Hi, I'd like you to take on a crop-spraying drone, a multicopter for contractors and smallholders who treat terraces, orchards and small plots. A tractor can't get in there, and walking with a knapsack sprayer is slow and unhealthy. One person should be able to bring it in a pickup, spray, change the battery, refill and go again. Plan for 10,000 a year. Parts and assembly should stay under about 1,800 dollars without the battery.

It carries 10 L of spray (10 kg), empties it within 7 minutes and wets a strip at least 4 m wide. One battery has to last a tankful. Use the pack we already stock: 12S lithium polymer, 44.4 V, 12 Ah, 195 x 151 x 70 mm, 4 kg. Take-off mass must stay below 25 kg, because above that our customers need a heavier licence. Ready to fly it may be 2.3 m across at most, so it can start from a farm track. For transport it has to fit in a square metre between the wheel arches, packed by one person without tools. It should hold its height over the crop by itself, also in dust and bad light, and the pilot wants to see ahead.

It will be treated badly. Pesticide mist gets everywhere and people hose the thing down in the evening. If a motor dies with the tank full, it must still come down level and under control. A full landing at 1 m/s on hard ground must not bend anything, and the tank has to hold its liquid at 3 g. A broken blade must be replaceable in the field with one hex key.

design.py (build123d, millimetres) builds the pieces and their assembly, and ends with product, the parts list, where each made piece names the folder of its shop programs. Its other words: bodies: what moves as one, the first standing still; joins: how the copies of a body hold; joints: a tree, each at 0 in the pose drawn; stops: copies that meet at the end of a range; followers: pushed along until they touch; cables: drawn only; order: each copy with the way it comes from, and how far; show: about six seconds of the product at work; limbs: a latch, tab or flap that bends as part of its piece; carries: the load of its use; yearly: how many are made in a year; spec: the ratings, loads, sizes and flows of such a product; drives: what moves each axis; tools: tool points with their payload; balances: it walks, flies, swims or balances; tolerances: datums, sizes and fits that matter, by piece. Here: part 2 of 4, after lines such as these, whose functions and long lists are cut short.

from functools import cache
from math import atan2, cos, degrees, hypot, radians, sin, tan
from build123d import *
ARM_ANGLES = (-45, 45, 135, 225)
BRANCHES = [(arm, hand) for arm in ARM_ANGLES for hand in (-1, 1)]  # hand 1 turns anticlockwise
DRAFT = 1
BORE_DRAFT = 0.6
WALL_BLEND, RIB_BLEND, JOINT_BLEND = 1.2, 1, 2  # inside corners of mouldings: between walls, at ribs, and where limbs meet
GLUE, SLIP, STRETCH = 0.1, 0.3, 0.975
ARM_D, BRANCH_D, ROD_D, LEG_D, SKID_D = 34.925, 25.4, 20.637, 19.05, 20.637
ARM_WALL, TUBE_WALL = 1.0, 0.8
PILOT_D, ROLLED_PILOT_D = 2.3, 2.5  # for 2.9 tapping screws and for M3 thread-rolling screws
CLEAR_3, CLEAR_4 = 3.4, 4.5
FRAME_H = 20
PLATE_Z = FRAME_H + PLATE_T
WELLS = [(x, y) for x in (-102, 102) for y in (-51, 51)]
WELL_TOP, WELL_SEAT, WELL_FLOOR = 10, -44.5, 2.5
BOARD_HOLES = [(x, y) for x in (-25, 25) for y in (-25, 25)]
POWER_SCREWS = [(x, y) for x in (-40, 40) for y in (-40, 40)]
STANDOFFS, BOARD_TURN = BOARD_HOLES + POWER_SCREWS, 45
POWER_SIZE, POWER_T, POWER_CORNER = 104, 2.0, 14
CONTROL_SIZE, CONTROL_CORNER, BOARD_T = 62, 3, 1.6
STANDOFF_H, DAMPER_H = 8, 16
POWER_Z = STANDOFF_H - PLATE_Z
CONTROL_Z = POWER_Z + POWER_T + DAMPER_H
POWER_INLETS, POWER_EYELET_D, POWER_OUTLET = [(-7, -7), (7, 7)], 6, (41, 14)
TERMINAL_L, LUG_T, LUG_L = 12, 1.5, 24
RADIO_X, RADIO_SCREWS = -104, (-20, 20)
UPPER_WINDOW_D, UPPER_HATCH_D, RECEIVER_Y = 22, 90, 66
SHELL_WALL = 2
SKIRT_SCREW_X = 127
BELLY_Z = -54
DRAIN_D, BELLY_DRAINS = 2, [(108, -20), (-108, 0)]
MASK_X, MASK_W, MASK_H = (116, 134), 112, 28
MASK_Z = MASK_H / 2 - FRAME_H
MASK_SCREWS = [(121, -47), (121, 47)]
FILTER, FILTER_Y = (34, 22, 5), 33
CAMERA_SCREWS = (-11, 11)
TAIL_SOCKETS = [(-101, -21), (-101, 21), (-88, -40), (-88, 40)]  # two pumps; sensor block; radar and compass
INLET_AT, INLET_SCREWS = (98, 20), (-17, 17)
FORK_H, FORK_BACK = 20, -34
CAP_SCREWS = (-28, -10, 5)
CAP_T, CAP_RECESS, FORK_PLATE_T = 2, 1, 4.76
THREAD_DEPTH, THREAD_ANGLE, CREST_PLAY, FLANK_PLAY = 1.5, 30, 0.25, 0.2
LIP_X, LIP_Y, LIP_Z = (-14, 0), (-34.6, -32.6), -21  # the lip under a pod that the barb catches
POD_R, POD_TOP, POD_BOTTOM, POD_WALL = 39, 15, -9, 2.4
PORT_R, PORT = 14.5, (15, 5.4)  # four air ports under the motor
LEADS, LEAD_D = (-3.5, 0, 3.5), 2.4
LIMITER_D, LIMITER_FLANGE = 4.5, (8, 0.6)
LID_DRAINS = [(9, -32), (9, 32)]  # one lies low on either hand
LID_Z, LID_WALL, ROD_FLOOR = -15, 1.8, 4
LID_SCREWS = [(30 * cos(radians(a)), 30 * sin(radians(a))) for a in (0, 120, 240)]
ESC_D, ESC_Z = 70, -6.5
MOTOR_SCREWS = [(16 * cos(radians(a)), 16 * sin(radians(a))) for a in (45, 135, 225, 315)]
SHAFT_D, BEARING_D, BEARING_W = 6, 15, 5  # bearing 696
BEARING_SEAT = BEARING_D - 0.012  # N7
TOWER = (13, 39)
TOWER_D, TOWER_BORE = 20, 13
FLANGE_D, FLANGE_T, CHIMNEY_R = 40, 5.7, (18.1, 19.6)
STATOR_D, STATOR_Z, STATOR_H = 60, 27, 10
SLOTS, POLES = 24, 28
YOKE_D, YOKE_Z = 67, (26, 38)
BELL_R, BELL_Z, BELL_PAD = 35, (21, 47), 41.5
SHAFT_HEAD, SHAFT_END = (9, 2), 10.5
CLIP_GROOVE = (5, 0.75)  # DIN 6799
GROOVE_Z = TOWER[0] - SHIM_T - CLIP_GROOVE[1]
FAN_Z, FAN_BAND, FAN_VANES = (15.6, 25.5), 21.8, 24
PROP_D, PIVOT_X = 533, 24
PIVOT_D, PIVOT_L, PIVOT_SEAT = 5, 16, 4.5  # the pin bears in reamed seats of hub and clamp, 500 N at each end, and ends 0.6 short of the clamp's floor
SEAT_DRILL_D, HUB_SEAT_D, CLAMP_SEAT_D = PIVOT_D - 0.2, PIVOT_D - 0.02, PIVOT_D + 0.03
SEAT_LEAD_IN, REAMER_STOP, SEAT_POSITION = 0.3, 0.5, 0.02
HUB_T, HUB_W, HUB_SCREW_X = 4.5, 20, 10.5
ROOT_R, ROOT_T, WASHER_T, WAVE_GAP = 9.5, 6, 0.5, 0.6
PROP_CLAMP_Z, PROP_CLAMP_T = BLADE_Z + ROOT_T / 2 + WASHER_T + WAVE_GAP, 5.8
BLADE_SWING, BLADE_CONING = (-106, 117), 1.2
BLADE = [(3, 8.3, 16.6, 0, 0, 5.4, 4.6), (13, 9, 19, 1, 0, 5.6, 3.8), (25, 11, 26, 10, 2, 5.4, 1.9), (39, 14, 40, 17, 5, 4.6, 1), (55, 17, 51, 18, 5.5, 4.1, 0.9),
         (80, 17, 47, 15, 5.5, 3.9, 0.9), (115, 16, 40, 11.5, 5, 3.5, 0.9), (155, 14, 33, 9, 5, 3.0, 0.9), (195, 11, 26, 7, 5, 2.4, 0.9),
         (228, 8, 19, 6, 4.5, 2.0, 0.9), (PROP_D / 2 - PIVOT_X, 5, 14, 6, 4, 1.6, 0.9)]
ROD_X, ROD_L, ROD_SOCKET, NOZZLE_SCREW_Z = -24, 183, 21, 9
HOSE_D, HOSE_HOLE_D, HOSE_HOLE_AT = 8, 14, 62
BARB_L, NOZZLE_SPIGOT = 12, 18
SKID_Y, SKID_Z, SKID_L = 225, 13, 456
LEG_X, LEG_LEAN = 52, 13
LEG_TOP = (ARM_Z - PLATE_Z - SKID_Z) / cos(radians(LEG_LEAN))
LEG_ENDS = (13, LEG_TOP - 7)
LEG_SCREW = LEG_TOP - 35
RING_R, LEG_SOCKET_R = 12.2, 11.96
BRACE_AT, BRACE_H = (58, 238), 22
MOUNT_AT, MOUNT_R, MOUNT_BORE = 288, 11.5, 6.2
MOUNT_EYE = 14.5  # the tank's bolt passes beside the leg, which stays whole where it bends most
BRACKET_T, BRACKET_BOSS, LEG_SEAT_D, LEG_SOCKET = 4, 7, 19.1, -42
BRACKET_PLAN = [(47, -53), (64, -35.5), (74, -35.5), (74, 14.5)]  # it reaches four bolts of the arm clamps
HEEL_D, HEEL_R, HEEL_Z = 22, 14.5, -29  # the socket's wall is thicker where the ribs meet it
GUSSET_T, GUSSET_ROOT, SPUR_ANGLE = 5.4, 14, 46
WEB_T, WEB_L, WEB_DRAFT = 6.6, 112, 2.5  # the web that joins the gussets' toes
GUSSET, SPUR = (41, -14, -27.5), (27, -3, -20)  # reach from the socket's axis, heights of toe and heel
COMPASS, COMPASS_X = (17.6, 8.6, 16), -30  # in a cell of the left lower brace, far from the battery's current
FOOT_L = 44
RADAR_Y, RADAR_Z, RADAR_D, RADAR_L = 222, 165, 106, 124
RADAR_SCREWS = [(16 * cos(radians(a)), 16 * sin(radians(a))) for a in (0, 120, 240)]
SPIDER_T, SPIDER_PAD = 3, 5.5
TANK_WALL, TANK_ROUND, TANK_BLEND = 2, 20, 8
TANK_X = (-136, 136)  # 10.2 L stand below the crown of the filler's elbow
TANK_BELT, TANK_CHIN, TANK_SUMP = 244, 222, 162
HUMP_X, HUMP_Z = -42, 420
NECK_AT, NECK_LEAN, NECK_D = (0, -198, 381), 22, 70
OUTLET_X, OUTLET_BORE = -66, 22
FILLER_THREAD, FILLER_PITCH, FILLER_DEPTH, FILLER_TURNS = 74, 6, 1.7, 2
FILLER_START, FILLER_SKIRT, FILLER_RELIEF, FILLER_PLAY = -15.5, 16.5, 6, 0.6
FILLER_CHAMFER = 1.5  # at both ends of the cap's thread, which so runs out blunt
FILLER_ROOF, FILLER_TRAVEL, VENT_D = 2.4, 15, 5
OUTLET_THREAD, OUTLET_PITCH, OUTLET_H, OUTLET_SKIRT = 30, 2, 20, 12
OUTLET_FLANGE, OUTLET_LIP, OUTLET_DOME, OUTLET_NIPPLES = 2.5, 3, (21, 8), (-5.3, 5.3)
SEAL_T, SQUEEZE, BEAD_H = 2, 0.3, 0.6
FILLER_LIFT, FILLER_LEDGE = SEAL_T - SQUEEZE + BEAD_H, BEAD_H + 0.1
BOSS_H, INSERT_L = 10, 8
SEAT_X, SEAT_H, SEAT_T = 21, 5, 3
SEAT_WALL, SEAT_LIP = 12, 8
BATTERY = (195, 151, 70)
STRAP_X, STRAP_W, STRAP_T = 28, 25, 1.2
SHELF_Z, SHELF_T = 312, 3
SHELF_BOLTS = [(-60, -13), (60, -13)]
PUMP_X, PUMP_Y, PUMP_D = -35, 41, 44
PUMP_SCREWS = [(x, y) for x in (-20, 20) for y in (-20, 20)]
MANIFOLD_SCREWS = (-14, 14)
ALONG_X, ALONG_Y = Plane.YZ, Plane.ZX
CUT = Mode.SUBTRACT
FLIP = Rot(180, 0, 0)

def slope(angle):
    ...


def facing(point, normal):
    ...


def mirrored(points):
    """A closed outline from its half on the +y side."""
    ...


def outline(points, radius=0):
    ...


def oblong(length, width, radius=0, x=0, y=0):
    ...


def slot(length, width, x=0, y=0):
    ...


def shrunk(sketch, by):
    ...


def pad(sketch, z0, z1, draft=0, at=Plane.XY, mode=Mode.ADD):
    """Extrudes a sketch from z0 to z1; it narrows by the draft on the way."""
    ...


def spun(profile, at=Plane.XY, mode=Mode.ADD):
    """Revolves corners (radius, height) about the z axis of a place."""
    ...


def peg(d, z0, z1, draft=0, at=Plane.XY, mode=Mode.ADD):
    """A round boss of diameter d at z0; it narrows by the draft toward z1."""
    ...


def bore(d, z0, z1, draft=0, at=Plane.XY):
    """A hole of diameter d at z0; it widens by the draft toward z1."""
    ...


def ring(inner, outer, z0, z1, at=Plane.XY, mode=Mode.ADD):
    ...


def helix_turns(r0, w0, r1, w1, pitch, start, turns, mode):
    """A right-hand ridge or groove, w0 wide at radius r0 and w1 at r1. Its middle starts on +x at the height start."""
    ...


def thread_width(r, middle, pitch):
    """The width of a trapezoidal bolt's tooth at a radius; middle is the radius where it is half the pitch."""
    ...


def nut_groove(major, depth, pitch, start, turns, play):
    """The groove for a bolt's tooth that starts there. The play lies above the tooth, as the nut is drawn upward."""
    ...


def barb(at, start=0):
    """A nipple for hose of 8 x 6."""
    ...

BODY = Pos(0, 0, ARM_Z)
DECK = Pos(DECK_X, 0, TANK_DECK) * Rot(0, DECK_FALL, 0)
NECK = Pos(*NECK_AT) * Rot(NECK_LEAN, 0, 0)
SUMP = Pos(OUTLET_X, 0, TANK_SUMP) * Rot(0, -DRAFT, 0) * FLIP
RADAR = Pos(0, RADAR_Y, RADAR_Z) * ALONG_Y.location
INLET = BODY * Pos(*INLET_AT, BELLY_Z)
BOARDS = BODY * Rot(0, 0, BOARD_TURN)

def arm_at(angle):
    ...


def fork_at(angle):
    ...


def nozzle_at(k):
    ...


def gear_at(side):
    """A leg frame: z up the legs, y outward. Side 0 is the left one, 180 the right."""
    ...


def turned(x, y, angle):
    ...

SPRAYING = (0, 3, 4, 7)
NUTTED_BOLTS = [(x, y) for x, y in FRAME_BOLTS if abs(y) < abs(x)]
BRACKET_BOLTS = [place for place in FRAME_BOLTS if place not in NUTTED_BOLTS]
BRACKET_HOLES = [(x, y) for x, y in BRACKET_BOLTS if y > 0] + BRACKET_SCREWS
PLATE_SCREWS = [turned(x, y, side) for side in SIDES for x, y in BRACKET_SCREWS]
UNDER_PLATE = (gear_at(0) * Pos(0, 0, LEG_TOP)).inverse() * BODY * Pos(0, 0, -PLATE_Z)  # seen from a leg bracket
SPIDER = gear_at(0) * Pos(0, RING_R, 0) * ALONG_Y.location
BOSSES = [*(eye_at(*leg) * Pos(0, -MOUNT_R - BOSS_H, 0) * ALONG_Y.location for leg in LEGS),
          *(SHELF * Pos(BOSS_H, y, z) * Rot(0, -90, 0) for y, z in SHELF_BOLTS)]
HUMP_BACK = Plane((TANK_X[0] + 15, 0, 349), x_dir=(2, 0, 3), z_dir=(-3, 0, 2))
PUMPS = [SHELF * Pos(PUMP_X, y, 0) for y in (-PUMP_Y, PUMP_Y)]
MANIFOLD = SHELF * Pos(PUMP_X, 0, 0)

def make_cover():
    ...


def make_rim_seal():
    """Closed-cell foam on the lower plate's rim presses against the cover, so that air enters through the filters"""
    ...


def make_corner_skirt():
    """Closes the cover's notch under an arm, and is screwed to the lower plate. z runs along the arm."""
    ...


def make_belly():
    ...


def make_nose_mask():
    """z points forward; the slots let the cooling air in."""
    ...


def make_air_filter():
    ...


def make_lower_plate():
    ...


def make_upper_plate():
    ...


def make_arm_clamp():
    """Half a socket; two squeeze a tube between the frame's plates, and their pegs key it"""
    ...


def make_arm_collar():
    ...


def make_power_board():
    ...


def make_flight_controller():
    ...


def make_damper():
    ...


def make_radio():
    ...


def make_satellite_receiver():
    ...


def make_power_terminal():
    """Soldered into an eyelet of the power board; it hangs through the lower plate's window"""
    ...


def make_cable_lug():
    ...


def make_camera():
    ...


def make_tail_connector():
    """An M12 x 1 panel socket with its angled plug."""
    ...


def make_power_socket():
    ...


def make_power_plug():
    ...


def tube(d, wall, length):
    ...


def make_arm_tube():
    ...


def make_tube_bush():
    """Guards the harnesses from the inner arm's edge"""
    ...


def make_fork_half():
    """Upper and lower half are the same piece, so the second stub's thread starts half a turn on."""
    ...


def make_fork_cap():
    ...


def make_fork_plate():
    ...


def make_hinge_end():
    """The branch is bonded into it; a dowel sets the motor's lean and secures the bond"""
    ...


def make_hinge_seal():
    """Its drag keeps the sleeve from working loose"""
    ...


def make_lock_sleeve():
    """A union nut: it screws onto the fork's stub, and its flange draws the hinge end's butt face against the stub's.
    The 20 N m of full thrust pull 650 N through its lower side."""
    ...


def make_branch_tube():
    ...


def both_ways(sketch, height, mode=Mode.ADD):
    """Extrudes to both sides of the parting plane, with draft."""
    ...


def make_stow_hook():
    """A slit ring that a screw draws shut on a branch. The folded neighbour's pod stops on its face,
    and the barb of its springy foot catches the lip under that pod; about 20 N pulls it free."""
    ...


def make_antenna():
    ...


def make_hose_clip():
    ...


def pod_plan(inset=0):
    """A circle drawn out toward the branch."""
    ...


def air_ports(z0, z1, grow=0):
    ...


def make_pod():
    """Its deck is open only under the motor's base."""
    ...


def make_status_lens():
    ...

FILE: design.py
def lid_dish(thickness):
    floor = LID_Z + thickness
    with BuildPart() as lid:
        pad(pod_plan(0.4), POD_BOTTOM, LID_Z, 4)
        fillet(lid.edges().group_by(Axis.Z)[0], 2)
        with BuildPart(mode=CUT) as room:
            pad(pod_plan(0.4 + LID_WALL), POD_BOTTOM, floor, 4)
            fillet(room.edges().group_by(Axis.Z)[0], 0.7)
        with Locations(*LID_SCREWS):
            spun([(0, floor), (4.8, floor), (4.6, ESC_Z - 2.5), (3, ESC_Z - 2), (2.9, ESC_Z), (0, ESC_Z)])
            bore(6, ESC_Z - 4, LID_Z, 2)
            bore(CLEAR_3, ESC_Z, LID_Z, DRAFT)
        with Locations(*LID_DRAINS):
            bore(DRAIN_D, floor, LID_Z, DRAFT)
        pad(oblong(LIP_X[1] - LIP_X[0], LIP_Y[1] - LIP_Y[0], 0, sum(LIP_X) / 2, sum(LIP_Y) / 2), LID_Z + 1.5, LIP_Z, DRAFT)
    return lid.part


def make_pod_lid():
    return lid_dish(LID_WALL)


def make_rod_lid():
    """Its thick floor takes a knock of 60 N on the nozzle. The rod's socket has no neck"""
    with BuildPart() as lid:
        add(lid_dish(ROD_FLOOR))
        with Locations((ROD_X, 0)):
            peg(ROD_D + 4.4, LID_Z, LID_Z - ROD_SOCKET, BORE_DRAFT)
            bore(ROD_D + GLUE / 2, LID_Z, LID_Z - ROD_SOCKET, BORE_DRAFT)
    return lid.part


def make_speed_controller():
    with BuildPart() as board:
        peg(ESC_D, 0, BOARD_T)
        with Locations(*LID_SCREWS):
            bore(3.2, 0, BOARD_T)
    return board.part


FLANGE_TOP = POD_TOP + FLANGE_T
BASE_OUTSIDE = [(TOWER_D / 2 - 0.4, TOWER[0]), (TOWER_D / 2, TOWER[0] + 0.4), (TOWER_D / 2, POD_TOP), (FLANGE_D / 2, POD_TOP),
                (FLANGE_D / 2 - 0.2, FLANGE_TOP), (CHIMNEY_R[1], STATOR_Z - 0.3), (CHIMNEY_R[0] + 0.2, STATOR_Z - 0.3), (CHIMNEY_R[0], FLANGE_TOP),
                (11.5, FLANGE_TOP), (11.3, STATOR_Z), (TOWER_D / 2, STATOR_Z), (TOWER_D / 2, TOWER[1] - 0.5), (TOWER_D / 2 - 0.5, TOWER[1])]


def bearing_seat(mouth, way):
    r = BEARING_SEAT / 2
    return [(r + 0.3, mouth), (r, mouth + way * 0.3), (r, mouth + way * BEARING_W), (TOWER_BORE / 2, mouth + way * BEARING_W)]


def make_motor_base():
    """Its chimney leads the air up through the stator, to come down between the coils to the fan, and keeps water out of the pod"""
    with BuildPart() as base:
        spun([*BASE_OUTSIDE, *bearing_seat(TOWER[1], -1), *reversed(bearing_seat(TOWER[0], 1))])
        with Locations(*MOTOR_SCREWS):
            bore(3, POD_TOP, FLANGE_TOP)
        air_ports(FLANGE_TOP, POD_TOP)
    return base.part


def make_lead_grommet():
    """Holds the motor's three leads in one of the base's ports"""
    with BuildPart() as grommet:
        pad(slot(*PORT, 0, -PORT_R), FLANGE_TOP, POD_TOP, 1.5)
        with Locations(*((x, -PORT_R) for x in LEADS)):
            bore(LEAD_D + 0.2, POD_TOP, FLANGE_TOP)
    return grommet.part


def make_stator():
    with BuildPart() as stator:
        with BuildSketch(Plane.XY.offset(STATOR_Z)):
            Circle(STATOR_D / 2)
            Circle(STATOR_D / 2 - 1.5, mode=CUT)
            with PolarLocations(STATOR_D / 2 - 1, SLOTS, 180 / SLOTS):
                Rectangle(4, 1.6, mode=CUT)
            Circle(20.5)
            Circle(TOWER_D / 2 + 0.02, mode=CUT)
            with PolarLocations(15.5, 6):
                Circle(3, mode=CUT)
        extrude(amount=STATOR_H)
        with PolarLocations(24.4, SLOTS):
            pad(oblong(8.6, 4.8), STATOR_Z - 2.5, STATOR_Z + STATOR_H + 2.5)
    return stator.part


def make_magnet_ring():
    with BuildPart() as rotor:
        with BuildSketch(Plane.XY.offset(YOKE_Z[0])):
            Circle(YOKE_D / 2 - 0.02)
            Circle(YOKE_D / 2 - 1.5, mode=CUT)
            with PolarLocations(STATOR_D / 2 + 1.3, POLES):
                Rectangle(1.8, 5.4)
        extrude(amount=YOKE_Z[1] - YOKE_Z[0])
    return rotor.part


BELL_OUTSIDE = [(BELL_R, BELL_Z[0]), (BELL_R - 0.2, 39), (34, 40), (32.8, 40), (32.7, 42.5), (31.2, 43), (31, 45), (28.5, BELL_Z[1])]
BELL_INSIDE = [(4.4, BELL_PAD), (14.5, BELL_PAD), (15.5, 45.5), (28, 45.5), (29.5, 44), (29.7, 41.8), (31.2, 41.2), (31.4, YOKE_Z[1])]


def make_bell():
    r = SHAFT_D / 2
    with BuildPart() as bell:
        spun([*BELL_OUTSIDE, (r + 0.3, BELL_Z[1]), (r - 0.01, BELL_Z[1] - 0.3), (r - 0.01, TOWER[1]), (4.2, TOWER[1]),
              *BELL_INSIDE, (YOKE_D / 2, YOKE_Z[1]), (YOKE_D / 2, BELL_Z[0] + 0.3), (YOKE_D / 2 + 0.3, BELL_Z[0])])
        with GridLocations(2 * HUB_SCREW_X, 0, 2, 1):
            bore(3, BELL_PAD, BELL_Z[1])
    return bell.part


def make_motor_shaft():
    r, top = SHAFT_D / 2, BELL_Z[1] + SHAFT_HEAD[1]
    with BuildPart() as shaft:
        spun([(0, SHAFT_END), (r - 0.4, SHAFT_END), (r, SHAFT_END + 0.7), (r, BELL_Z[1]), (SHAFT_HEAD[0] / 2, BELL_Z[1]),
              (SHAFT_HEAD[0] / 2, top - 0.4), (SHAFT_HEAD[0] / 2 - 0.4, top), (0, top)])
        ring(CLIP_GROOVE[0], SHAFT_D + 1, GROOVE_Z, GROOVE_Z + CLIP_GROOVE[1], mode=CUT)
    return shaft.part


def make_fan_ring():
    """The red centrifugal fan under the bell's rim."""
    rim = BELL_Z[0]
    with BuildPart() as fan:
        spun([(BELL_R - 1.5, rim - 1), (BELL_R + 1.1, rim - 1), (BELL_R + 1.2, FAN_BAND), (38.4, FAN_BAND), (38.2, FAN_BAND + 1.5), (36.4, FAN_Z[1]), (BELL_R - 1.5, FAN_Z[1])])
        with PolarLocations(36, FAN_VANES):
            pad(oblong(4.6, 1.6), FAN_BAND, FAN_Z[0], DRAFT)
        bore(2 * BELL_R + 0.04, rim, FAN_Z[1], 0.8)
    return fan.part


def dog_bone(width, waist):
    """Two round ends and a waist between the screws."""
    with BuildSketch() as bone:
        SlotCenterToCenter(2 * PIVOT_X, width)
        for way in (-1, 1):
            add(outline([(-3, way * waist / 2), (3, way * waist / 2), (13, way * (waist / 2 + 7)), (-13, way * (waist / 2 + 7))]), mode=CUT)
    return bone.sketch


def make_prop_hub():
    with BuildPart() as hub:
        pad(dog_bone(HUB_W, 15), 0, HUB_T, 2)
        with GridLocations(2 * HUB_SCREW_X, 0, 2, 1):
            peg(7, HUB_T, PROP_CLAMP_Z - BELL_Z[1], 1.5)
            bore(3.2, PROP_CLAMP_Z - BELL_Z[1], 0, 1.5)
        with GridLocations(2 * PIVOT_X, 0, 2, 1):
            bore(HUB_SEAT_D, 0, HUB_T)
            bore(HUB_SEAT_D, HUB_T - SEAT_LEAD_IN, HUB_T, 45)
        bore(SHAFT_HEAD[0] + 0.1, HUB_T, 0, 2)
    return hub.part


def make_prop_clamp():
    with BuildPart() as clamp:
        pad(dog_bone(HUB_W, 12), 0, 3.6, 8)
        pad(dog_bone(12, 6), 3.6, PROP_CLAMP_T, 15)
        with GridLocations(2 * HUB_SCREW_X, 0, 2, 1):
            bore(3.2, PROP_CLAMP_T, 0, 2)
        with GridLocations(2 * PIVOT_X, 0, 2, 1):
            bore(CLAMP_SEAT_D, 0, PIVOT_SEAT - REAMER_STOP)
            bore(CLAMP_SEAT_D, SEAT_LEAD_IN, 0, 45)
            bore(SEAT_DRILL_D, 0, PIVOT_SEAT)
    return clamp.part


def aerofoil(row, hand):
    """Upper and lower line of a blade's section, from the leading to the trailing edge. Both edges keep a land"""
    x, lead, chord, pitch, camber, thick, land = row
    upper, lower = [], []
    for u, full in ((0, 0), (0.06, 0.55), (0.17, 0.88), (0.35, 1), (0.6, 0.8), (0.82, 0.42), (1, 0)):
        y = lead - u * chord
        z = y * slope(pitch) + camber / 100 * chord * (4 * u * (1 - u) - 0.8) + max(0, x - BLADE[1][0]) * slope(BLADE_CONING)
        half = (land + (thick - land) * full) / 2
        upper.append((x, hand * y, z + half))
        lower.append((x, hand * y, z - half))
    return upper, lower


def blade(hand):
    sections = []
    for row in BLADE:
        upper, lower = aerofoil(row, hand)
        with BuildLine() as line:
            Spline(*upper)
            Line(upper[-1], lower[-1])
            Spline(*reversed(lower))
            Line(lower[0], upper[0])
        sections.append(Face(line.wire()))
    with BuildPart() as wing:
        loft(sections)
        peg(2 * ROOT_R, -ROOT_T / 2, ROOT_T / 2, at=Rot(0, 0, 135))
        bore(PIVOT_D + 0.2, -ROOT_T, ROOT_T)
    return wing.part


def make_blade_cw():
    return blade(-1)


def make_blade_ccw():
    return blade(1)


# Spray rods

def make_spray_rod():
    with BuildPart() as rod:
        tube(ROD_D, TUBE_WALL, ROD_L)
        bore(HOSE_HOLE_D, 0, ROD_D, at=Pos(HOSE_HOLE_AT, 0))
        bore(CLEAR_3, 0, ROD_D, at=Pos(ROD_L - NOZZLE_SCREW_Z, 0))
    return rod.part


def make_rod_grommet():
    """Lines the hose's hole, and follows the rod's wall"""
    lip = 0.8
    with BuildPart() as grommet:
        peg(HOSE_HOLE_D + 2 * lip, 0, ROD_D, at=Pos(HOSE_HOLE_AT, 0))
        ring(ROD_D - 2 * (TUBE_WALL + lip), ROD_D + 2 * lip, 0, ROD_L, ALONG_X, Mode.INTERSECT)
        add(make_spray_rod(), mode=CUT)
        bore(HOSE_HOLE_D - 2 * lip, 0, ROD_D, at=Pos(HOSE_HOLE_AT, 0))
    return grommet.part


VALVE = Pos(0, 0, -24) * ALONG_X.location


def make_nozzle_body():
    with BuildPart() as body:
        spigot = ROD_D / 2 - TUBE_WALL - GLUE / 2
        spun([(0, NOZZLE_SPIGOT), (spigot - 0.5, NOZZLE_SPIGOT), (spigot, NOZZLE_SPIGOT - 1), (spigot, 0), (ROD_D / 2, 0), (ROD_D / 2, -5), (7, -9), (7, -38), (9, -40), (9, -54), (0, -54)])
        peg(18, 0, 20, at=VALVE)
        spun([(0, 20), (4, 20), (4, 30), (7, 30), (7, 38), (5, 40), (0, 40)], VALVE)
        barb(Plane.XY, NOZZLE_SPIGOT)
        bore(4, -54, 20)
        bore(PILOT_D, -3, -spigot, at=Pos(0, 0, NOZZLE_SCREW_Z) * ALONG_X.location)
    return body.part


def make_valve_nut():
    with BuildPart() as nut:
        spun([(9, 9), (14, 9), (14, 23), (10, 29), (4, 29), (4, 20), (9, 20)])
        with PolarLocations(14, 8):
            pad(oblong(2.4, 3), 9, 22)
    return nut.part


def make_nozzle_cap():
    with BuildPart() as cap:
        pad(slot(36, 5), -44, -58, 8)
        spun([(0, -41), (13, -41), (13, -56), (10, -63), (0, -63)])
        bore(18, -41, -54)
        bore(15, -54, -56)
        bore(12, -56, -63)
    return cap.part


def make_spray_tip():
    with BuildPart() as tip:
        spun([(2, -54), (7.5, -54), (7.5, -56), (6, -56), (6, -66), (3.5, -71), (0.4, -71), (0.4, -68), (2, -66)])
        pad(outline([(0, -68.5), (1.2, -72), (-1.2, -72)]), -8, 8, at=ALONG_X, mode=CUT)
    return tip.part


# Landing gear

def bracket_gusset(reach, toe, heel):
    """A rib from a socket toward -y; its edge rises from the heel to the toe."""
    with BuildPart() as gusset:
        pad(oblong(GUSSET_T, reach, 0, 0, -reach / 2), GUSSET_ROOT, heel, DRAFT)
        split(bisect_by=facing((0, -reach, toe), (0, toe - heel, reach - HEEL_R)))
    return gusset.part


def leg_bracket_casting():
    """z runs up the legs; the flange lies under the lower plate.
    A gusset, a spur and the web between the gussets lead each leg's moment to two bolts of an arm clamp"""
    with BuildPart() as bracket:
        pad(outline([*BRACKET_PLAN, *((-x, y) for x, y in reversed(BRACKET_PLAN))], 6), 12.5, -12, BORE_DRAFT)
        pad(oblong(400, 400), 0, -BRACKET_T, at=UNDER_PLATE, mode=Mode.INTERSECT)
        with GridLocations(2 * LEG_X, 0, 2, 1):
            peg(2 * RING_R - 0.8, LEG_SOCKET, 6, -DRAFT)
            peg(HEEL_D, HEEL_Z, 6, -DRAFT, Pos(0, HEEL_D / 2 - HEEL_R))
            add(bracket_gusset(*GUSSET))
        for way in (-1, 1):
            add(Pos(way * LEG_X, 0) * Rot(0, 0, way * SPUR_ANGLE) * bracket_gusset(*SPUR))
        pad(oblong(WEB_L, WEB_T, 2, 0, -GUSSET[0]), GUSSET_ROOT, GUSSET[1], WEB_DRAFT)
        pad(oblong(2 * LEG_X, 3), 2, -14, DRAFT)
        for x, y in BRACKET_HOLES:
            peg(11.5, -1, -BRACKET_BOSS, LEG_LEAN + 2, UNDER_PLATE * Pos(x, y))
        split(bisect_by=Plane(UNDER_PLATE), keep=Keep.BOTTOM)
        with GridLocations(2 * LEG_X, 0, 2, 1):
            bore(LEG_SEAT_D - 2, LEG_ENDS[1] - LEG_TOP + 3, LEG_SOCKET, DRAFT)
    return bracket.part


def make_leg_bracket():
    with BuildPart() as bracket:
        add(leg_bracket_casting())
        for x, y in BRACKET_HOLES:
            bore(4, 1, -BRACKET_BOSS - 1, at=UNDER_PLATE * Pos(x, y))
        with GridLocations(2 * LEG_X, 0, 2, 1):
            bore(LEG_SEAT_D, LEG_SOCKET, LEG_ENDS[1] - LEG_TOP)
            bore(CLEAR_3, -20, 20, at=Pos(0, 0, LEG_SCREW - LEG_TOP) * ALONG_Y.location)
    return bracket.part


def make_leg():
    with BuildPart() as leg:
        tube(LEG_D, ARM_WALL, LEG_ENDS[1] - LEG_ENDS[0])
        with Locations(*((at - LEG_ENDS[0], 0) for at in (*BRACE_AT, LEG_SCREW))):
            bore(CLEAR_3, -LEG_D, LEG_D)
        bore(PILOT_D, 0, -LEG_D, at=Pos(MOUNT_AT - LEG_ENDS[0], 0) * ALONG_Y.location)
    return leg.part


def make_skid():
    with BuildPart() as skid:
        tube(SKID_D, TUBE_WALL, SKID_L)
    return skid.part


TEE = (26, 44)


def make_skid_tee():
    with BuildPart() as tee:
        peg(2 * SKID_Z - 0.8, -TEE[0], TEE[0], at=ALONG_X)
        peg(2 * RING_R - 0.8, 0, TEE[1])
        fillet(tee.edges(Select.NEW), JOINT_BLEND)
        pad(outline([(24, 11), (10, 36), (-10, 36), (-24, 11)]), -1.4, 1.4, at=Plane.XZ)
        fillet(tee.edges(Select.NEW), WALL_BLEND)
        for way in (-1, 1):
            bore(SKID_D + GLUE / 2, 0, way * TEE[0], BORE_DRAFT, ALONG_X)
        bore(LEG_D + GLUE / 2, LEG_ENDS[0], TEE[1], BORE_DRAFT)
        bore(LEG_D - 2.4, 0, LEG_ENDS[0], DRAFT)
    return tee.part


def make_skid_foot():
    r = STRETCH * SKID_D / 2
    with BuildPart() as foot:
        spun([(r, 0), (SKID_Z, 0), (SKID_Z, FOOT_L - 3), (SKID_Z - 1, FOOT_L - 1), (SKID_Z - 3, FOOT_L), (1.5, FOOT_L), (1.5, FOOT_L - 4), (r, FOOT_L - 4)])
        with PolarLocations(SKID_Z, 4, 45):
            pad(oblong(2, 4), 12, FOOT_L, mode=CUT)
    return foot.part


def leg_ring(height, play):
    spun([(0, -height / 2), (RING_R - 0.15, -height / 2), (RING_R, 0), (RING_R - 0.15, height / 2), (0, height / 2)])
    bore(LEG_D + play, height / 2, -height / 2, BORE_DRAFT)


BRACE_WINDOW = (30, 7)


def make_leg_brace():
    with BuildPart() as brace:
        both_ways(oblong(2 * LEG_X - 20, 13), BRACE_H - 4)
        with GridLocations(20, 0, 4, 1):
            pad(oblong(18, 9, 1.5), 2 - BRACE_H / 2, BRACE_H / 2 - 2, BORE_DRAFT, mode=CUT)
        pad(slot(*BRACE_WINDOW), -8, 8, DRAFT, Plane.XZ, CUT)
        with GridLocations(2 * LEG_X, 0, 2, 1):
            leg_ring(BRACE_H, SLIP)
            bore(CLEAR_3, -20, 20, at=ALONG_Y)
    return brace.part


def make_tank_mount():
    """Bonded to its leg; a screw opposite the eye sets its height and turn."""
    with BuildPart() as mount:
        peg(11, -MOUNT_R, MOUNT_R, at=Pos(MOUNT_EYE, 0) * ALONG_Y.location)
        pad(oblong(MOUNT_EYE, 2 * MOUNT_R - 1, 0, MOUNT_EYE / 2), -1.5, 1.5)
        leg_ring(28, GLUE / 2)
        bore(MOUNT_BORE, -MOUNT_R, MOUNT_R, at=Pos(MOUNT_EYE, 0) * ALONG_Y.location)
        bore(CLEAR_3, 0, -2 * RING_R, at=ALONG_X)
    return mount.part


def make_radar_bracket():
    """A cross between the two left braces, with a drum that sets the radar level. x runs up the legs."""
    face = SPIDER.inverse() * RADAR
    hub = face.position.X
    with BuildPart() as spider:
        peg(60, 0, 40, 2, Pos(hub, 0))
        split(bisect_by=Plane(face), keep=Keep.BOTTOM)
        for x in BRACE_AT:
            for y in (-LEG_X, LEG_X):
                length = hypot(x - hub, y)
                spoke = Pos((x + hub) / 2, y / 2) * Rot(0, 0, degrees(atan2(y, x - hub)))
                pad(slot(length + 14, 14), 0, SPIDER_T, DRAFT, spoke)
                fillet(spider.edges(Select.NEW).filter_by_position(Axis.Z, 1, SPIDER_PAD), JOINT_BLEND)
                pad(oblong(length - 14, 2.4), SPIDER_T, SPIDER_T + 3.5, DRAFT, spoke)
                fillet(spider.edges(Select.NEW), RIB_BLEND)
                peg(8, SPIDER_T, SPIDER_PAD, DRAFT, Pos(x, y))
                bore(CLEAR_3, 0, SPIDER_PAD, DRAFT, Pos(x, y))
        with BuildPart(mode=CUT) as room:
            peg(55, 0, 40, 2, Pos(hub, 0))
            split(bisect_by=Plane(face).offset(-SPIDER_T), keep=Keep.BOTTOM)
            fillet(room.faces().sort_by(Axis.Z)[-1].edges(), WALL_BLEND)
        for x, y, d in (*((x, y, 4) for x, y in RADAR_SCREWS), (0, 0, 16)):
            peg(d, -6, 6, DRAFT, Pos((face * Pos(x, y, -SPIDER_T / 2)).position), CUT)
    return spider.part


def make_radar_base():
    with BuildPart() as base:
        spun([(0, 0), (34, 0), (RADAR_D / 2 - 3, 6), (RADAR_D / 2 - 3, 10), (18, 10), (18, 26), (4.05, 26), (4.05, 12), (0, 12)])
        with Locations(*RADAR_SCREWS):
            bore(3, 0, 7)
    return base.part


def make_radar_dome():
    with BuildPart() as dome:
        peg(RADAR_D, 6, RADAR_L, BORE_DRAFT)
        fillet(dome.edges().sort_by(Axis.Z)[-1], 14)
        with BuildPart(mode=CUT) as room:
            peg(RADAR_D - 6, 6, RADAR_L - 3)
            fillet(room.edges().sort_by(Axis.Z)[-1], 13)
        ring(24, 44, RADAR_L - 0.8, RADAR_L, mode=CUT)
    return dome.part


def make_radar_antenna():
    with BuildPart() as antenna:
        spun([(0, 12.5), (4, 12.5), (4, 27), (24, 27), (24, 30), (0, 30)])
        pad(oblong(80, 8, 2), 30, RADAR_L - 14)
    return antenna.part


# Tank

def rounded_block(faces, radius, inset):
    """The solid behind all the planes, with every edge rounded."""
    with BuildPart() as block:
        Box(1200, 1200, 1200)
        for plane in faces:
            split(bisect_by=plane.offset(-radius), keep=Keep.BOTTOM)
        offset(amount=radius - inset)
    return block.part


TANK_REAR = [facing((TANK_X[0], 0, TANK_BELT), (-3, 0, -1)), facing((TANK_X[0], 0, 0), (-1, 0, 0)), HUMP_BACK]


@cache
def tank_skin(inset, beyond=0):
    """Body with a sump, hump behind the battery, a recess above the pumps, and the filler's elbow."""
    body = [*TANK_REAR[:2], facing((TANK_X[1], 0, 0), (1, 0, 0)), Plane(DECK), Plane(SUMP), *(Plane(boss) for boss in BOSSES[:4]),
            facing((TANK_X[1], 0, TANK_CHIN), (2, 0, -5)), *(facing((0, way * 146, TANK_BELT - 8), (0.1, way * 3, -4.4)) for way in (-1, 1))]
    hump = [TANK_REAR[2], facing((HUMP_X, 0, 0), (1, 0, 0)), facing((HUMP_X, 0, HUMP_Z), (0.05, 0, 1)), facing((0, 0, 280), (0, 0, -1)),
            facing((TANK_X[0] + 6, 0, 0), (-1, 0, 0)), *(facing((HUMP_X, way * 96, 349), (0.1, way * 3, 1)) for way in (-1, 1))]
    recess = [facing((-113, 0, 0), (1, 0, 0)), facing((-113, 0, 338), (0.2, 0, -1)), *(facing((-113, way * 34, 0), (0.3, way, 0)) for way in (-1, 1))]
    with BuildPart() as skin:
        add(rounded_block(body, TANK_ROUND, inset))
        add(rounded_block(hump, TANK_ROUND, inset))
        fillet(skin.edges(Select.NEW), TANK_BLEND + inset)
        with BuildLine(Plane(NECK * ALONG_X.location)) as path:
            straight = Line((0, beyond), (0, -38))
            bend = JernArc(straight @ 1, straight % 1, 60, 45)
            Line(bend @ 1, bend @ 1 + (bend % 1) * 60)
        with BuildSketch(Plane(NECK).offset(beyond)):
            Circle(NECK_D / 2 - inset)
        sweep()
        fillet(skin.edges(Select.NEW), TANK_BLEND + inset)
        add(rounded_block(recess, 5, -inset), mode=CUT)
        fillet(skin.edges(Select.NEW), 4 - inset)
    return skin.part


def neck_thread():
    """Two coarse turns, blown with the neck."""
    middle, root, crest = (FILLER_THREAD - FILLER_DEPTH) / 2, NECK_D / 2 - 0.4, FILLER_THREAD / 2
    with BuildPart() as ridge:
        helix_turns(root, thread_width(root, middle, FILLER_PITCH), crest, thread_width(crest, middle, FILLER_PITCH), FILLER_PITCH, FILLER_START, FILLER_TURNS, Mode.ADD)
    return NECK * ridge.part


def make_tank():
    with BuildPart() as tank:
        add(tank_skin(0))
        add(tank_skin(TANK_WALL), mode=CUT)
        add(neck_thread())
        with Locations(NECK):  # the wall follows the thread
            helix_turns(NECK_D / 2 - TANK_WALL - 0.3, 2.8, NECK_D / 2 - TANK_WALL + 0.8, 0.4, FILLER_PITCH, FILLER_START, FILLER_TURNS, CUT)
        bore(OUTLET_BORE, 1, -TANK_WALL - 1, at=SUMP)
    return tank.part


def make_tank_insert():
    """z = 0 is its mouth; the hexagon flange holds it against turning and pulling out"""
    with BuildPart() as insert:
        peg(7, 0, -INSERT_L)
        pad(hexagon(10), -INSERT_L, 2 - INSERT_L)
        bore(4, 0, -INSERT_L)
    return insert.part


def make_tank_boss():
    """Moulded round its insert and spin-welded to the tank, as the blow mould takes no inserts"""
    with BuildPart() as boss:
        spun([(0, 0), (15, 0), (15 - 2 * slope(DRAFT), 2), (8.5, 3), (7, BOSS_H), (0, BOSS_H)])
        add(Pos(0, 0, BOSS_H) * make_tank_insert(), mode=CUT)
        bore(5, BOSS_H, BOSS_H - INSERT_L)
    return boss.part


FILLER_ROOT = FILLER_THREAD + 2 * CREST_PLAY + 0.1
FILLER_SEAL = (NECK_D - 3 * TANK_WALL, FILLER_ROOT + 0.4)


def make_filler_seal():
    with BuildPart() as seal:
        ring(*FILLER_SEAL, 0, SEAL_T)
    return seal.part


def make_filler_cap():
    """z = 0 is its ceiling, where a narrow bead presses the seal onto the neck; the hole takes the vent valve."""
    r, core, root, bead = FILLER_THREAD / 2, FILLER_THREAD / 2 - FILLER_DEPTH, FILLER_ROOT / 2, (NECK_D - TANK_WALL) / 2
    with BuildPart() as cap:
        spun([(root, -FILLER_SKIRT), (r + 3, -FILLER_SKIRT), (r + 2.7, 1), (r + 1, 4), (r - 1.5, 4), (r - 2.5, FILLER_ROOF), (VENT_D / 2, FILLER_ROOF), (VENT_D / 2, 0),
              (bead - 0.6, 0), (bead - 0.25, -BEAD_H), (bead + 0.25, -BEAD_H), (bead + 0.6, 0),
              (core - 0.2, 0), (core - 0.2, -FILLER_LEDGE), (root, -FILLER_LEDGE), (root, -FILLER_LEDGE - FILLER_RELIEF), (core, -FILLER_LEDGE - FILLER_RELIEF - FILLER_CHAMFER),
              (core, FILLER_CHAMFER - FILLER_SKIRT)], Rot(0, 0, 10))
        with PolarLocations(r + 3, 18):
            pad(oblong(2, 4), -FILLER_SKIRT, 0, DRAFT)
        with GridLocations(0, 14, 1, 2):
            pad(slot(56, 2), FILLER_ROOF, 4)
        with Locations(Rot(0, 0, 180)):  # half a turn more than the neck at each end
            nut_groove(FILLER_THREAD, FILLER_DEPTH, FILLER_PITCH, FILLER_START - FILLER_LIFT - FILLER_PITCH / 2, FILLER_TURNS + 1, FILLER_PLAY)
    return cap.part


def make_vent_valve():
    """Lets air in as the tank empties, and no liquid out"""
    r = VENT_D / 2
    with BuildPart() as valve:
        spun([(0, -7), (1, -7), (r + 0.7, -1), (r + 0.7, 0), (r, 0), (r, FILLER_ROOF), (4.5, FILLER_ROOF), (4.2, FILLER_ROOF + 1), (1.3, FILLER_ROOF + 1), (1.3, -2), (0, -6)])
    return valve.part


def make_cable_clip():
    """Its two fingers pinch a pump's cable."""
    with BuildPart() as clip:
        pad(oblong(30, 12, 3), 0, 2)
        with Locations((5, 0)), GridLocations(0, 5.5, 1, 2):
            pad(slot(14, 2), 2, 8.5, DRAFT)
        spun([(1.2, 2), (3.3, 2), (2.6, 3.4), (1.3, 3.4)], Pos(-8, 0))
    return clip.part


def make_outlet_spigot():
    """Welded under the sump"""
    r = OUTLET_THREAD / 2
    with BuildPart() as spigot:
        spun([(OUTLET_BORE / 2 + 0.6, 0), (19, 0), (18.9, 3.5), (r, 3.5), (r, OUTLET_H - 1), (r - 1, OUTLET_H), (OUTLET_BORE / 2 + 0.4, OUTLET_H)])
    return spigot.part


def make_strainer():
    with BuildPart() as strainer:
        spun([(13.5, 0), (13.5, SEAL_T), (9, SEAL_T), (7, -35), (0, -35), (0, -36), (8, -36), (10, 0)])
        with PolarLocations(8.5, 6):
            pad(oblong(6, 5), -2, -33, mode=CUT)
    return strainer.part

def make_outlet_plate():
    """z = 0 presses the strainer's rim, which grips its lip; a nipple leads to each pump. It stays still while the cap turns"""
    dome, height = OUTLET_DOME
    with BuildPart() as plate:
        spun([(0, -OUTLET_LIP), (8.9, -OUTLET_LIP), (9.15, 0), (13.7, 0), (13.7, OUTLET_FLANGE), (dome / 2, OUTLET_FLANGE), (dome / 2 - 0.1, height - 0.6), (0, height)])
        for y in OUTLET_NIPPLES:
            barb(Pos(0, y), height)
        bore(dome - 5.8, height - 2.5, -OUTLET_LIP, DRAFT)
    return plate.part


def make_outlet_cap():
    """A union nut: it slides down the hoses, and lets the plate and the strainer come out."""
    r, hole, top = OUTLET_THREAD / 2, OUTLET_DOME[0] / 2 + SLIP, OUTLET_FLANGE + 3
    with BuildPart() as cap:
        spun([(r, -OUTLET_SKIRT), (r + 2.9, -OUTLET_SKIRT), (r + 2.6, top - 1), (r + 1.6, top), (hole, top), (hole, OUTLET_FLANGE), (r, OUTLET_FLANGE)])
        with PolarLocations(r + 3, 8):
            pad(oblong(3, 2.6), -OUTLET_SKIRT, OUTLET_FLANGE, DRAFT)
    return cap.part


def make_battery_tray():
    length, width, _ = BATTERY
    with BuildPart() as seat:
        pad(oblong(length + 7, width + 7, 11), SEAT_H - SEAT_T, SEAT_H + SEAT_WALL, DRAFT)
        pad(oblong(length + 1.4, width + 1.4, 8), SEAT_H + SEAT_WALL, SEAT_H, DRAFT, mode=CUT)
        pad(oblong(30, 2 * width, 0, length / 2), SEAT_H + SEAT_WALL, SEAT_H + SEAT_LIP, 20, mode=CUT)
        with Locations(*((x, 0) for x in (-88, -20, 45))):
            pad(oblong(3, width + 4), SEAT_H - SEAT_T, 0, DRAFT)
        with Locations((-54, 0), (12, 0)), GridLocations(0, 68, 1, 2):
            pad(oblong(46, 52, 8), SEAT_H, SEAT_H - SEAT_T, DRAFT, mode=CUT)
    return seat.part


def make_battery():
    length, width, height = BATTERY
    with BuildPart() as battery:
        pad(oblong(length, width, 8), 0, height)
        fillet(battery.edges().group_by(Axis.Z)[-1], 4)
        with GridLocations(9, width, 17, 2):
            pad(oblong(4, 4), 12, height - 12, mode=CUT)
        pad(oblong(70, 36, 5, -15, height / 2), length / 2 - 2, length / 2, at=ALONG_X, mode=CUT)
        peg(20, length / 2, length / 2 + 8, 8, Pos(0, 52, 20) * ALONG_X.location)
    return battery.part


def make_battery_strap():
    """It holds the pack down behind the tray's front lip."""
    _, width, height = BATTERY
    side = [(width / 2 + 4.3, SEAT_H - SEAT_T), (width / 2, SEAT_H + height)]
    loop = outline([*side, *((-y, z) for y, z in reversed(side))], 0.5)
    with BuildPart() as strap:
        pad(shrunk(loop, -STRAP_T), -STRAP_W / 2, STRAP_W / 2, at=ALONG_X)
        pad(oblong(STRAP_W + 7, 9, 2, 0, width / 2 + 7.2), SEAT_H + 28, SEAT_H + 58)
        pad(loop, -STRAP_W / 2, STRAP_W / 2, at=ALONG_X, mode=CUT)
    return strap.part


SHELF_PLAN = (68, 152)
SHELF_SKIRT, SHELF_BACK = -9, 3.4
SHELF_BAR, SHELF_CORNER, SHELF_NOTCH, PUMP_SEAT = (11, 22), 7, (7, 14), SHELF_T + 2


def make_pump_bracket():
    """A shelf with a skirt; its back wall is bolted to the tank, and a hollow bar on top carries two cable clamps."""
    (depth, width), (bar, top), (notch, gap) = SHELF_PLAN, SHELF_BAR, SHELF_NOTCH
    plan = outline(mirrored([(-1, width / 2), (SHELF_CORNER - depth, width / 2), (-depth, width / 2 - SHELF_CORNER), (-depth, gap / 2), (notch - depth, gap / 2)]), 3)
    with BuildPart() as bracket:
        pad(plan, 0, SHELF_T, DRAFT)
        pad(plan, 0, SHELF_SKIRT, DRAFT)
        pad(shrunk(plan, 2.2), SHELF_SKIRT, 0, DRAFT, mode=CUT)
        pad(oblong(SHELF_BACK, width - 8, 0, -SHELF_BACK / 2), 0, -24, BORE_DRAFT)
        pad(oblong(bar, width - 8, 0, -bar / 2), 0, top, BORE_DRAFT)
        with BuildPart():
            with GridLocations(0, width - 14, 1, 2):
                pad(oblong(34, 2.6, 0, -18.5), SHELF_T, 21, DRAFT)
            split(bisect_by=facing((-35, 0, SHELF_T + 1), (3, 0, -4)))
        with GridLocations(0, width / 2 - 8, 1, 2):
            pad(oblong(bar - 2 * SHELF_BACK + 0.6, width / 2 - 11, 0, -bar / 2 - 0.5), 0, top - SHELF_T, BORE_DRAFT, mode=CUT)
        with Locations((-bar / 2, -PUMP_Y), (-bar / 2, PUMP_Y)), GridLocations(6.2, 0, 2, 1):
            pad(oblong(2.4, 22), top, top + 8, DRAFT)
        with Locations((PUMP_X, -PUMP_Y), (PUMP_X, PUMP_Y)):
            peg(PUMP_D + 7, SHELF_T, PUMP_SEAT, DRAFT)
            with Locations(*PUMP_SCREWS):
                peg(8.4, SHELF_T, PUMP_SEAT, DRAFT)
                bore(CLEAR_3, PUMP_SEAT, 0, DRAFT)
            bore(PUMP_D + 0.4, PUMP_SEAT, 0, DRAFT)
        with Locations(*((PUMP_X + x, 0) for x in MANIFOLD_SCREWS)):
            bore(CLEAR_3, 0, SHELF_T)
        bore(9, 0, SHELF_T, at=Pos(PUMP_X, 0))
        for y, z in SHELF_BOLTS:
            bore(CLEAR_4, 1, -SHELF_BACK - 1, at=Pos(0, y, z) * ALONG_X.location)
    return bracket.part


PUMP_H, PUMP_W = 42, 56
ELBOW_AT, ELBOW_SPIGOT, ELBOW_OUT, ELBOW_DROP = (-12, -22), (8, 7), 8, 14
ELBOWS = [at * Pos(ELBOW_AT[0], side * PUMP_W / 2, ELBOW_AT[1]) * Rot(0, 0, side * 90) for side, at in zip((-1, 1), PUMPS)]


def make_pump():
    """Motor can above, crank case and diaphragm head below; z = 0 is the mounting face."""
    with BuildPart() as pump:
        pad(oblong(54, PUMP_W, 4), 0, -PUMP_H)
        spun([(0, 0), (PUMP_D / 2, 0), (PUMP_D / 2, 9), (PUMP_D / 2 - 0.8, 10), (PUMP_D / 2 - 1, 24), (PUMP_D / 2 - 3, 26), (0, 26)])
        pad(oblong(50, 30, 4, 0, -26), -27, -32, at=ALONG_X)
        for y, z in ((-19, -17), (19, -17), (-19, -35), (0, -35), (19, -35)):
            spun([(0, -32), (2.8, -32), (2.4, -33.6), (1.1, -33.6), (1.1, -32.5), (0, -32.5)], Pos(0, y, z) * ALONG_X.location)
        spun([(0, 23), (19, 23), (19, 5), (2.55, 5), (2.55, -12), (13, -12), (13, -28), (1, -28), (1, -PUMP_H), (0, -PUMP_H)], mode=CUT)
        with Locations(*PUMP_SCREWS):
            bore(3, 0, -8)
        barb(FLIP, PUMP_H)
        for way in (-1, 1):  # the elbow goes on either side
            bore(ELBOW_SPIGOT[0], way * PUMP_W / 2, way * (PUMP_W / 2 - ELBOW_SPIGOT[1]), at=Pos(ELBOW_AT[0], 0, ELBOW_AT[1]) * ALONG_Y.location)
    return pump.part


def make_pump_elbow():
    """The pump's outlet; x points away from its side."""
    with BuildPart() as elbow:
        spun([(0, 0), (7, 0), (7, 2.5), (4.5, 2.5), (4.5, ELBOW_OUT), (0, ELBOW_OUT)], ALONG_X)
        peg(ELBOW_SPIGOT[0], 0, -ELBOW_SPIGOT[1], at=ALONG_X)
        spun([(0, 6), (3.5, 6), (5, 4.8), (5, -ELBOW_DROP), (0, -ELBOW_DROP)], Pos(ELBOW_OUT, 0))
        barb(Pos(ELBOW_OUT, 0) * FLIP, ELBOW_DROP)
    return elbow.part


def make_pump_rotor():
    """Motor bell, shaft and the eccentric with its bearing"""
    with BuildPart() as rotor:
        spun([(0, 22), (18, 22), (18, 7), (15, 7), (15, 20), (2.5, 20), (2.5, -25), (0, -25)])
        peg(19, -16, -23, at=Pos(1.5, 0))
    return rotor.part


METER_Z = -108
MANIFOLD_INLETS = [Pos(-33, way * 6, METER_Z) * Rot(way * 90, 0, 180) for way in (1, -1)]
MANIFOLD_OUTLETS = [Pos(x, 0, z) * Rot(way * 90, 0, 0) for way in (1, -1) for x, z in ((14, -100), (0, -100))]
MANIFOLD_W = 22


def make_manifold():
    """Pressure and flow sensors, bleed valve and the tees of both circuits."""
    with BuildPart() as manifold:
        pad(oblong(44, MANIFOLD_W, 3), 0, -110)
        pad(oblong(34, 36, 4, 0, -72), -20, -34, at=ALONG_X)
        spun([(0, -8), (19, -8), (19, -26), (16, -28), (5.5, -28), (5.5, -38), (0, -38)], Pos(0, 0, METER_Z) * ALONG_X.location)
        for y, z in ((3, -70), (-9, -80)):
            ring(6, 12, -34, -41, Pos(0, y, z) * ALONG_X.location)
        with Locations(*((x, 0) for x in MANIFOLD_SCREWS)):
            bore(3, 0, -8)
        for port in (*MANIFOLD_INLETS, *MANIFOLD_OUTLETS):
            barb(port, MANIFOLD_W / 2)
    return manifold.part


# Standard parts

def hexagon(across):
    with BuildSketch() as sketch:
        RegularPolygon(across / 2, 6, major_radius=False)
    return sketch.sketch


def shank(d, length):
    return [(0, -length), (0.38 * d, -length), (d / 2, 0.12 * d - length), (d / 2, 0)]


@cache
def make_button_screw(d, length):
    with BuildPart() as screw:
        spun([*shank(d, length), (0.95 * d, 0), (0.95 * d, 0.08 * d), (0.75 * d, 0.35 * d), (0.4 * d, 0.55 * d), (0, 0.55 * d)])
        pad(hexagon({3: 2, 4: 2.5, 5: 3}[d]), 0.2 * d, d, mode=CUT)
    return screw.part


@cache
def make_cap_screw(d, length):
    head, key = {2: (3.8, 1.5), 3: (5.5, 2.5), 4: (7, 3)}[d]
    with BuildPart() as screw:
        spun([*shank(d, length), (head / 2, 0), (head / 2, d), (0, d)])
        pad(hexagon(key), 0.45 * d, d, mode=CUT)
    return screw.part


@cache
def make_tapping_screw(length):
    with BuildPart() as screw:
        spun([(0, -length), (0.3, -length), (1.45, 2.3 - length), (1.45, 0), (2.75, 0), (2.75, 1.4), (1.8, 2.4), (0, 2.4)])
        for turn in (0, 90):
            pad(oblong(3, 0.7), 1.1, 2.4, at=Rot(0, 0, turn), mode=CUT)
    return screw.part


@cache
def make_ring(inner, outer, z0, z1):
    """A washer, insert, standoff or bearing ring."""
    with BuildPart() as part:
        ring(inner, outer, z0, z1)
    return part.part


@cache
def make_dowel(d, length):
    r, lead = d / 2, d / 10
    with BuildPart() as pin:
        spun([(0, 0), (r - lead, 0), (r, lead), (r, length - lead), (r - lead, length), (0, length)])
    return pin.part


@cache
def make_lock_nut(d):
    across = {3: 5.5, 4: 7}[d]
    with BuildPart() as nut:
        pad(hexagon(across), 0, 0.8 * d)
        peg(0.95 * across, 0.8 * d, d + 1, 15)
        bore(d, 0, d + 1)
    return nut.part


def make_limiter():
    """Lets a motor screw clamp metal on metal, and spreads the thrust on the nylon deck"""
    (flange, lip), hole = LIMITER_FLANGE, 1.6
    with BuildPart() as limiter:
        spun([(hole, -lip), (flange / 2, -lip), (flange / 2, 0), (LIMITER_D / 2, 0), (LIMITER_D / 2, POD_WALL), (hole, POD_WALL)])
    return limiter.part


def make_hose_end():
    """The end of a hose where it lies on a nipple, with its ear clamp; z = 0 is the nipple's tip"""
    with BuildPart() as end:
        spun([(3.1, 0), (HOSE_D / 2, 0), (4.4, -4), (4.4, -6), (4.8, -6), (4.8, -10.5), (4.2, -10.5), (4.2, -11), (3.1, -11)])
        pad(oblong(2.6, 3.5, 0, 5.3), -6, -10.5)
    return end.part


def make_socket_nut():
    with BuildPart() as nut:
        pad(hexagon(18), 0, 6)
        bore(12, 0, 6)
    return nut.part


def make_shaft_clip():
    with BuildPart() as clip:
        ring(CLIP_GROOVE[0], 11, 0, 0.7)
        pad(outline([(0, 1.9), (0, -1.9), (6, -2.6), (6, 2.6)]), 0, 0.7, mode=CUT)
    return clip.part


# Assembly

MASK = BODY * Pos(MASK_X[0], 0, MASK_Z) * ALONG_X.location
MASK_FACE = MASK * Pos(0, 0, MASK_X[1] - MASK_X[0])
LEG_TUBE = Plane((0, 0, LEG_ENDS[0]), x_dir=(0, 0, 1), z_dir=(0, 1, 0)).location
ROD_TUBE = Plane((ROD_X, 0, LID_Z), x_dir=(0, 0, -1), z_dir=(-1, 0, 0)).location
FORK_TOP, FORK_BOTTOM = FORK_H + CAP_T, -FORK_H - FORK_PLATE_T
BEARING_ZS = (TOWER[0], TOWER[1] - BEARING_W)
BRACES = [(0, BRACE_AT[0]), (0, BRACE_AT[1]), (180, BRACE_AT[0])]
FILLER = NECK * Pos(0, 0, FILLER_LIFT)
OUTLET = SUMP * Pos(0, 0, OUTLET_H + SEAL_T - SQUEEZE)
TERMINALS = [BODY * Pos(*turned(x, y, BOARD_TURN), POWER_Z) for x, y in POWER_INLETS]
LUGS = [at * Pos(0, 0, -TERMINAL_L) for at in TERMINALS]
TAIL_PLUGS = [BODY * Pos(x, y, BELLY_Z) * Rot(0, 0, 180 * (y < 0)) for x, y in TAIL_SOCKETS]
COMPASS_AT = gear_at(0) * Pos(COMPASS_X, 0, BRACE_AT[0])
SUCTION_NIPPLES = [OUTLET * Pos(0, -y, OUTLET_DOME[1] + BARB_L) for y in OUTLET_NIPPLES]
PUMP_NIPPLES = [at * Pos(0, 0, -PUMP_H - BARB_L) * FLIP for at in PUMPS]
ELBOW_NIPPLES = [at * Pos(ELBOW_OUT, 0, -ELBOW_DROP - BARB_L) * FLIP for at in ELBOWS]
HOSE_ENDS = [*SUCTION_NIPPLES, *PUMP_NIPPLES, *ELBOW_NIPPLES,
             *(MANIFOLD * port * Pos(0, 0, MANIFOLD_W / 2 + BARB_L) for port in (*MANIFOLD_INLETS, *MANIFOLD_OUTLETS)),
             *(nozzle_at(k) * Pos(0, 0, NOZZLE_SPIGOT + BARB_L) for k in SPRAYING)]


def through_leg(side, x, height, y):
    """A seat for a head or a nut, at y from a leg's axis and facing away from it."""
    return gear_at(side) * Pos(x, y, height) * Rot(-90 if y > 0 else 90, 0, 0)


def hose_clip_at(k):
    angle, hand = BRANCHES[k]
    return fork_at(angle) * Pos(CAP_SCREWS[1], 0, FORK_BOTTOM) * Rot(0, 0, 90 - 90 * hand)


if __name__ == "__main__":
    arm_clamp, arm_tube, arm_collar, damper = make_arm_clamp(), make_arm_tube(), make_arm_collar(), make_damper()
    air_filter, tail_connector, socket_nut = make_air_filter(), make_tail_connector(), make_socket_nut()
    rod_grommet, hose_end, cable_clip = make_rod_grommet(), make_hose_end(), make_cable_clip()
    fork_half, fork_cap, fork_plate, antenna, hose_clip = make_fork_half(), make_fork_cap(), make_fork_plate(), make_antenna(), make_hose_clip()
    hinge_end, lock_sleeve, branch_tube = make_hinge_end(), make_lock_sleeve(), make_branch_tube()
    hinge_seal, stow_hook, corner_skirt, tube_bush = make_hinge_seal(), make_stow_hook(), make_corner_skirt(), make_tube_bush()
    power_terminal, cable_lug, limiter, tank_insert, pump_elbow = make_power_terminal(), make_cable_lug(), make_limiter(), make_tank_insert(), make_pump_elbow()
    pod, status_lens, pod_lid, rod_lid, speed_controller = make_pod(), make_status_lens(), make_pod_lid(), make_rod_lid(), make_speed_controller()
    motor_base, stator, magnet_ring, bell = make_motor_base(), make_stator(), make_magnet_ring(), make_bell()
    motor_shaft, shaft_clip, fan_ring, lead_grommet = make_motor_shaft(), make_shaft_clip(), make_fan_ring(), make_lead_grommet()
    prop_hub, prop_clamp, blade_cw, blade_ccw = make_prop_hub(), make_prop_clamp(), make_blade_cw(), make_blade_ccw()
    spray_rod, nozzle_body, valve_nut, nozzle_cap, spray_tip = make_spray_rod(), make_nozzle_body(), make_valve_nut(), make_nozzle_cap(), make_spray_tip()
    leg_bracket, leg, skid, skid_tee, skid_foot = make_leg_bracket(), make_leg(), make_skid(), make_skid_tee(), make_skid_foot()
    leg_brace, tank_mount, tank_boss, pump, pump_rotor = make_leg_brace(), make_tank_mount(), make_tank_boss(), make_pump(), make_pump_rotor()
    assembly = Compound(children=[
        BODY * Pos(0, 0, -PLATE_Z) * make_lower_plate(),  # Lower plate-1
        BODY * Pos(0, 0, FRAME_H) * make_upper_plate(),  # Upper plate-1
        BODY * Pos(0, 0, -FRAME_H) * make_rim_seal(),  # Rim seal-1
        *[arm_at(a) * Rot(turn, 0, 0) * arm_clamp for turn in (180, 0) for a in ARM_ANGLES],  # Arm clamp
        *[BODY * Pos(x, y, PLATE_Z) * make_cap_screw(4, 50) for x, y in NUTTED_BOLTS],  # Frame bolt
        *[BODY * Pos(x, y, PLATE_Z) * make_cap_screw(4, 50) for x, y in BRACKET_BOLTS],  # Bracket bolt
        *[BODY * Pos(x, y, -PLATE_Z) * FLIP * make_lock_nut(4) for x, y in NUTTED_BOLTS],  # Frame nut
        *[BODY * Pos(x, y, -FRAME_H) * make_button_screw(4, 8) for x, y in PLATE_SCREWS],  # Bracket screw
        *[BOARDS * Pos(x, y, -PLATE_Z) * make_ring(3, 4.2, 0, STANDOFF_H) for x, y in STANDOFFS],  # Standoff
        BOARDS * Pos(0, 0, POWER_Z) * make_power_board(),  # Power board-1
        *[at * power_terminal for at in TERMINALS],  # Power terminal
        *[at * cable_lug for at in LUGS],  # Cable lug
        *[at * Pos(0, 0, -LUG_T) * FLIP * make_button_screw(5, 8) for at in LUGS],  # Terminal screw
        *[BOARDS * Pos(x, y, POWER_Z + POWER_T) * make_button_screw(3, 6) for x, y in POWER_SCREWS],  # Power board screw
        *[BOARDS * Pos(x, y, POWER_Z + POWER_T) * damper for x, y in BOARD_HOLES],  # Damper
        BOARDS * Pos(0, 0, CONTROL_Z) * make_flight_controller(),  # Flight controller-1
        *[BOARDS * Pos(x, y, CONTROL_Z + BOARD_T) * make_button_screw(3, 6) for x, y in BOARD_HOLES],  # Board screw
        BODY * Pos(RADIO_X, 0, -FRAME_H) * make_radio(),  # Radio-1
        *[BODY * Pos(RADIO_X, y, -PLATE_Z) * FLIP * make_button_screw(3, 6) for y in RADIO_SCREWS],  # Radio screw
        BODY * Pos(0, RECEIVER_Y, PLATE_Z) * make_satellite_receiver(),  # Satellite receiver-1
        BODY * make_cover(),  # Cover-1
        *[BODY * Pos(x, y, WELL_TOP) * FLIP * make_ring(3, 4, -6, 0) for x, y in WELLS],  # Cover insert
        *[arm_at(a) * ALONG_X.location * corner_skirt for a in ARM_ANGLES],  # Corner skirt
        *[arm_at(a) * Pos(SKIRT_SCREW_X, 0, -PLATE_Z - 2.92) * FLIP * make_tapping_screw(6.5) for a in ARM_ANGLES],  # Skirt screw
        BODY * make_belly(),  # Belly-1
        *[BODY * Pos(x, y, WELL_SEAT) * FLIP * make_cap_screw(3, 60) for x, y in WELLS],  # Cover screw
        MASK * make_nose_mask(),  # Nose mask-1
        *[BODY * Pos(x, y, -PLATE_Z) * FLIP * make_button_screw(3, 10) for x, y in MASK_SCREWS],  # Mask screw
        *[BODY * Pos(x, y, 3.57 - FRAME_H) * make_lock_nut(3) for x, y in MASK_SCREWS],  # Mask nut
        *[MASK_FACE * Pos(x, 0.75, -SHELL_WALL - FILTER[2]) * air_filter for x in (-FILTER_Y, FILTER_Y)],  # Air filter
        MASK_FACE * Pos(0, 0, -SHELL_WALL) * make_camera(),  # Camera-1
        *[MASK_FACE * Pos(x, 0) * make_cap_screw(2, 6) for x in CAMERA_SCREWS],  # Camera screw
        *[at * tail_connector for at in TAIL_PLUGS],  # Tail connector
        *[at * Pos(0, 0, SHELL_WALL) * socket_nut for at in TAIL_PLUGS],  # Connector nut
        INLET * make_power_socket(),  # Power socket-1
        INLET * make_power_plug(),  # Power plug-1
        *[INLET * Pos(0, y, SHELL_WALL) * make_button_screw(3, 8) for y in INLET_SCREWS],  # Socket screw
